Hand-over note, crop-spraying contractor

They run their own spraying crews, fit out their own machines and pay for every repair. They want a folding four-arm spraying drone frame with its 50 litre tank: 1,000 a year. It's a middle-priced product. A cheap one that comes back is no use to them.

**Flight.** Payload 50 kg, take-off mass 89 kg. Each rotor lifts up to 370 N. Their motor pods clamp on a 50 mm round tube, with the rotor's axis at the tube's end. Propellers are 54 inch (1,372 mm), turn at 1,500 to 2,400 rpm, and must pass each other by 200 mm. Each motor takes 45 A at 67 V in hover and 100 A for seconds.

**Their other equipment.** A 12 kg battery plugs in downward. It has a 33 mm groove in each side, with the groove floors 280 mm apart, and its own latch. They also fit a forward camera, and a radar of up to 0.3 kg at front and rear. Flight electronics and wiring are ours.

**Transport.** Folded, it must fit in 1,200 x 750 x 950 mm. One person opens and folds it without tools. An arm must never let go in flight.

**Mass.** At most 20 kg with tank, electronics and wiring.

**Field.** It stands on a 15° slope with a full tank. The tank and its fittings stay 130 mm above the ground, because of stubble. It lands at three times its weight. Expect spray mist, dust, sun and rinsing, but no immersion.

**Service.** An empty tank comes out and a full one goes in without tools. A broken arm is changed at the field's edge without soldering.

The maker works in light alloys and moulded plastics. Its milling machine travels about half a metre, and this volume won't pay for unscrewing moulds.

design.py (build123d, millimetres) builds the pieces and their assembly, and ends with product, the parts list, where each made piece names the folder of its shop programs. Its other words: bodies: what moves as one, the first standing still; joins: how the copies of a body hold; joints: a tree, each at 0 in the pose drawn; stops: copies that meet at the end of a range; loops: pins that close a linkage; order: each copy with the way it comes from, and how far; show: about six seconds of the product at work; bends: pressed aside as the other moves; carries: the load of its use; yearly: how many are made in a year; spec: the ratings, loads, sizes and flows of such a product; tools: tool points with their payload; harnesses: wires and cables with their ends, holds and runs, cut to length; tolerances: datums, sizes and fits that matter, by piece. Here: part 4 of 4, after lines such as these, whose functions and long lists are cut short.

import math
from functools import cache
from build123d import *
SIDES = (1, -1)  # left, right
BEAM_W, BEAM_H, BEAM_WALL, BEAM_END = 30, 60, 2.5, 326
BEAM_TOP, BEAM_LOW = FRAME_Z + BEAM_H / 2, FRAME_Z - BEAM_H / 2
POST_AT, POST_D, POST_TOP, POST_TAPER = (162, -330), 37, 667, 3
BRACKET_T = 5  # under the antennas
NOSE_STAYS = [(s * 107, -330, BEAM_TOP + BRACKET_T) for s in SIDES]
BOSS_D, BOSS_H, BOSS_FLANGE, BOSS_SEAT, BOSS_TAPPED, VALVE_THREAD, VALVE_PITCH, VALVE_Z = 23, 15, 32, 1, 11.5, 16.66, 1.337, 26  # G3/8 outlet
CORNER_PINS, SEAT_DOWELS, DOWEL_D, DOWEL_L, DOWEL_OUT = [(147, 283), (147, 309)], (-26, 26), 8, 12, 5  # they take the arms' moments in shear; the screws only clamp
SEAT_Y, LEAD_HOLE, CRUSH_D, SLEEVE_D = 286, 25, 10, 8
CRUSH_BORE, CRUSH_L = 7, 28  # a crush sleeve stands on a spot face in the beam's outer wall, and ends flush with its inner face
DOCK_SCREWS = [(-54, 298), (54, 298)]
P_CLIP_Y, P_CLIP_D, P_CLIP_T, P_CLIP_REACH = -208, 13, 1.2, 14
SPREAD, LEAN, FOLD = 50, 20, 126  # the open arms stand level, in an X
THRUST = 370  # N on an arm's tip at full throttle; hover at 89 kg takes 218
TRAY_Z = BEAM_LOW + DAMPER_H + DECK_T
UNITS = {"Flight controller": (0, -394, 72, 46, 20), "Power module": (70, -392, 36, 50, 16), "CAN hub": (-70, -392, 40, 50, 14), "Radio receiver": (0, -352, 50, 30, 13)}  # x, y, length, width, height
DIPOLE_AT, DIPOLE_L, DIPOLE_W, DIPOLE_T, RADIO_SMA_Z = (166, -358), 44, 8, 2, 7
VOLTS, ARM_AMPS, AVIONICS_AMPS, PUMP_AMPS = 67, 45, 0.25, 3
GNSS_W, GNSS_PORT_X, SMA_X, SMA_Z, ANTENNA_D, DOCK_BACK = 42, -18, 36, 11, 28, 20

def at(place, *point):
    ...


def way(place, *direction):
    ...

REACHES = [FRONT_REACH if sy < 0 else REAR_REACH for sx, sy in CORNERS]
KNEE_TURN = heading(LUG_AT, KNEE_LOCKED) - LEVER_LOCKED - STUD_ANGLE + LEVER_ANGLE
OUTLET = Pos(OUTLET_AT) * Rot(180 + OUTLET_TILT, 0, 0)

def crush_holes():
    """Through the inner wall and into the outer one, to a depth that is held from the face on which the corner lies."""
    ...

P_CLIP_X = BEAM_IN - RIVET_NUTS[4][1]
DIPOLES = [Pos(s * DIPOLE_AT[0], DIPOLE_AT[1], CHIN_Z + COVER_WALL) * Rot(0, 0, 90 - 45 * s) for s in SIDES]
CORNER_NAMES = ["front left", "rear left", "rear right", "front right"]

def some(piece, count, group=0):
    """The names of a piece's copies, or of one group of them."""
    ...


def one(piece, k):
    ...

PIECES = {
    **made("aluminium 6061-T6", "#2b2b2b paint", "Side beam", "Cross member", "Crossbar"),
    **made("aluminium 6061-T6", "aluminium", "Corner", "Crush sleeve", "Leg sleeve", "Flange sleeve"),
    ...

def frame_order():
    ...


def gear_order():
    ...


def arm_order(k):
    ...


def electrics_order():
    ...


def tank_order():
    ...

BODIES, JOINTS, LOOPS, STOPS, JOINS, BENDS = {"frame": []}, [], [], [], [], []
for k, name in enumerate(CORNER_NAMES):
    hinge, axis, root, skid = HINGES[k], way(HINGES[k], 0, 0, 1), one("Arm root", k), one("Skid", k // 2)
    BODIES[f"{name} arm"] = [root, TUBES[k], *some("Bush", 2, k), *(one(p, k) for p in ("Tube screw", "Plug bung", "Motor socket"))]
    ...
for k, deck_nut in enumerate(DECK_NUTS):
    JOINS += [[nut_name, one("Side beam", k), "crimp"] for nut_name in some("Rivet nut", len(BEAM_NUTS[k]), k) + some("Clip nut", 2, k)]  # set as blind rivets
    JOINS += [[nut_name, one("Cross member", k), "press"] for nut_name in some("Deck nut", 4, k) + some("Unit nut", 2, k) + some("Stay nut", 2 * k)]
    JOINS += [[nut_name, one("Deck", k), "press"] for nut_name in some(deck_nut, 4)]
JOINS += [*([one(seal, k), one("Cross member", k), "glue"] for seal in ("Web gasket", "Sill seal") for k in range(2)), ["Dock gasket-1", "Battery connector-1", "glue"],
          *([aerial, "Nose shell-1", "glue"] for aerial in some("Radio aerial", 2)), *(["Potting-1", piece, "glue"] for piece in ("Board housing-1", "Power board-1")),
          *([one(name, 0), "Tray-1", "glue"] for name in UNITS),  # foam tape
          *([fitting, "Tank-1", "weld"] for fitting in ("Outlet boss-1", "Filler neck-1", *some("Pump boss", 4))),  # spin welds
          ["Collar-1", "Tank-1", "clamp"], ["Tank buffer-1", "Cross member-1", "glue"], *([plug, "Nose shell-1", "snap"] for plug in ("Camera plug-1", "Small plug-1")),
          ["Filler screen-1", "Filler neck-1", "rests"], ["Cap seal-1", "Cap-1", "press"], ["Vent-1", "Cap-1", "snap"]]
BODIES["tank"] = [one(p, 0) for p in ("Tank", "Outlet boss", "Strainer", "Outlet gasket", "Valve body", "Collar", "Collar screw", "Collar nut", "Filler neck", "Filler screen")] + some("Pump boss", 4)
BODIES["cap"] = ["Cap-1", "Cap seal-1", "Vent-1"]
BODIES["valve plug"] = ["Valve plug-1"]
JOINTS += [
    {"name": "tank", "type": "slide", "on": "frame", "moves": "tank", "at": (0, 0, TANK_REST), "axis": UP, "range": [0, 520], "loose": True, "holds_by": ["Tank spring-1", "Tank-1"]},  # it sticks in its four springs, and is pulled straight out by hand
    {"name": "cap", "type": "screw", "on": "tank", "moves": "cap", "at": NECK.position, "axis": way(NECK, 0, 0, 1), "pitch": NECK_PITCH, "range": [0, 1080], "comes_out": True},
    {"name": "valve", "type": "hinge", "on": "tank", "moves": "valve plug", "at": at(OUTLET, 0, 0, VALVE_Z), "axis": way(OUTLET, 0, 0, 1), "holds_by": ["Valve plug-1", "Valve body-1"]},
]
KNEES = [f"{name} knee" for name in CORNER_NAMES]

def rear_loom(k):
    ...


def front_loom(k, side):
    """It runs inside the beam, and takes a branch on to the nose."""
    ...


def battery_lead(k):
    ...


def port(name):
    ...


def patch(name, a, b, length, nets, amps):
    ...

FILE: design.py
def radio_lead(k, s):
    x, y, length, width, high = UNITS["Radio receiver"]
    ends = {"receiver": {"on": "Radio receiver-1", "by": "SMA", "at": (s * (length / 2 + 5), y, TRAY_Z + RADIO_SMA_Z), "out": (s, 0, 0), "keyed": "each reaches only its own side"},
            "aerial": {"on": one("Radio aerial", k), "by": "lead", "at": at(DIPOLES[k], -DIPOLE_L / 2, 0, DIPOLE_T / 2), "out": way(DIPOLES[k], -1, 0, 0)}}
    return {"name": f"radio aerial {k + 1}", "after": "Unit screw-1", "ends": ends, "runs": [["receiver", 135, (s * 108, y - 12, TRAY_Z + 5), "aerial"]], "cables": [{"kind": "RG178 coax", "d": 1.8, "from": "receiver", "to": "aerial"}]}


def aerial_lead(k, s):
    ends = {"receiver": {"on": "Satellite receiver-1", "by": "SMA", "at": (s * SMA_X, GNSS_FRONT - 5, BEAM_TOP + SMA_Z), "out": FORWARD, "keyed": "each reaches only its own side"},
            "antenna": {"on": one("Antenna", k), "by": "lead", "at": (s * (POST_AT[0] - ANTENNA_D / 2), POST_AT[1], BEAM_TOP + BRACKET_T + 3), "out": (-s, 0, 0)}}
    return {"name": f"antenna {k + 1}", "after": "Unit screw-1", "ends": ends, "runs": [["receiver", 134, (NOSE_STAYS[k][0], POST_AT[1] - 14, BEAM_TOP + BRACKET_T + 5), "antenna"]], "cables": [{"kind": "RG178 coax", "d": 1.8, "from": "receiver", "to": "antenna"}]}


FORWARD, GNSS_FRONT = (0, -1, 0), -DOCK_SCREWS[0][1] - GNSS_W / 2
LOOM_X = P_CLIP_X - P_CLIP_D / 2 - P_CLIP_T
FOLD_LOOP, COIL_R, LUG_BEND = [(-10, -21), (7, -14), (15, 0), (10, 17)], 10, 30
TAILS = [(62, 52), (110, 100), (105, 93), (57, 46)]  # from each arm's lugs to its grommet
CORE_COLOURS = ["yellow", "green", "white", "brown", "grey", "pink", "blue", "orange"]
SPRAY_NETS = ["PUMP1", "PUMP2", "LEVEL", "FLOW", "+5V", "GND"]
TRUNK_NETS = ["M3", "M2", *reversed(SPRAY_NETS)]
GNSS_PORT = {"on": "Satellite receiver-1", "by": "JST GH 4", "at": (GNSS_PORT_X, GNSS_FRONT, BEAM_TOP + SMA_Z), "out": FORWARD, "row": (1, 0, 0)}
HARNESSES = [
    *(battery_lead(k) for k in range(4)),
    front_loom(0, 0), rear_loom(1), rear_loom(2), front_loom(3, 1),
    patch("controller supply", port("supply"), port("power"), 70, ["+5V", "VSENSE", "GND"], 0.65),
    patch("controller bus", port("bus"), port("hub"), 70, ["CANH", "CANL"], 0.5),
    patch("radio link", port("radio"), port("link"), 70, ["TX>RX", "RX>TX"], 0.2),
    patch("satellite spur", port("spur"), GNSS_PORT, 110, ["CANH", "CANL"], 0.4),
    *(lead(k, s) for lead in (aerial_lead, radio_lead) for k, s in enumerate(SIDES)),
]

product = {
    "name": "Folding four-arm spraying drone frame",
    "yearly": 1000,
    "pieces": PIECES,
    "bodies": BODIES,
    "joins": JOINS,
    "joints": JOINTS,
    "loops": LOOPS,
    "stops": STOPS,
    "bends": BENDS,
    "harnesses": HARNESSES,
    "order": [*frame_order(), *gear_order(), *(step for k in range(4) for step in arm_order(k)), *electrics_order(), *tank_order()],
    "show": [{"move": dict.fromkeys(KNEES[1:3], KNEE_TURN), "seconds": 1.5}, {"move": dict.fromkeys(KNEES[::3], KNEE_TURN), "seconds": 1.5},
             {"move": {"cap": 1080}, "seconds": 0.8}, {"move": {"cap": 0}, "seconds": 0.6}, {"move": {"tank": 300}, "seconds": 0.8}, {"move": {"tank": 0}, "seconds": 0.8},
             {"move": dict.fromkeys(KNEES, 0), "seconds": 1.5}],
    "tools": [{"on": "Tank-1", "at": (0, -80, 520), "payload_kg": 50}],
    "carries": [{"on": some("Tank seat", 4), "newtons": 520}, {"on": some("Battery guide", 2), "newtons": 120}],
    "tolerances": {"Side beam": {"datums": [(-BEAM_W / 2, 0, 0), *(((BEAM_W - BEAM_WALL) / 2, s * (SEAT_Y + SEAT_DOWELS[0]), 0) for s in SIDES)],
                                 "features": [{"at": (x + depth, y, z + CRUSH_D / 2 - 1), "place": 0.05} for (x, y, z), along, d, depth, how in crush_holes()]},
                   "Crush sleeve": {"datums": [(CRUSH_D / 2 - 1, 0, 0)], "features": [{"at": (CRUSH_D / 2 - 1, 0, CRUSH_L), "place": 0.02}]}},
    "spec": {"grams": 16500,
             "volts": VOLTS,
             "loads": [{"joint": f"{name} fold", "newton_metres": round(THRUST * reach / 1000 * math.sin(math.radians(LEAN)))} for name, reach in zip(CORNER_NAMES, REACHES)],  # the share that turns the fold; the rest bends it
             "flows": [{"of": "water", "bar": 0.06, "in": at(OUTLET, 0, 0, -50), "out": at(OUTLET, 0, -28, VALVE_Z), "open": {"valve": 0}, "shut": {"valve": 90}, "bore": 2}]},  # 8 mm, but for the strainer's windows
}
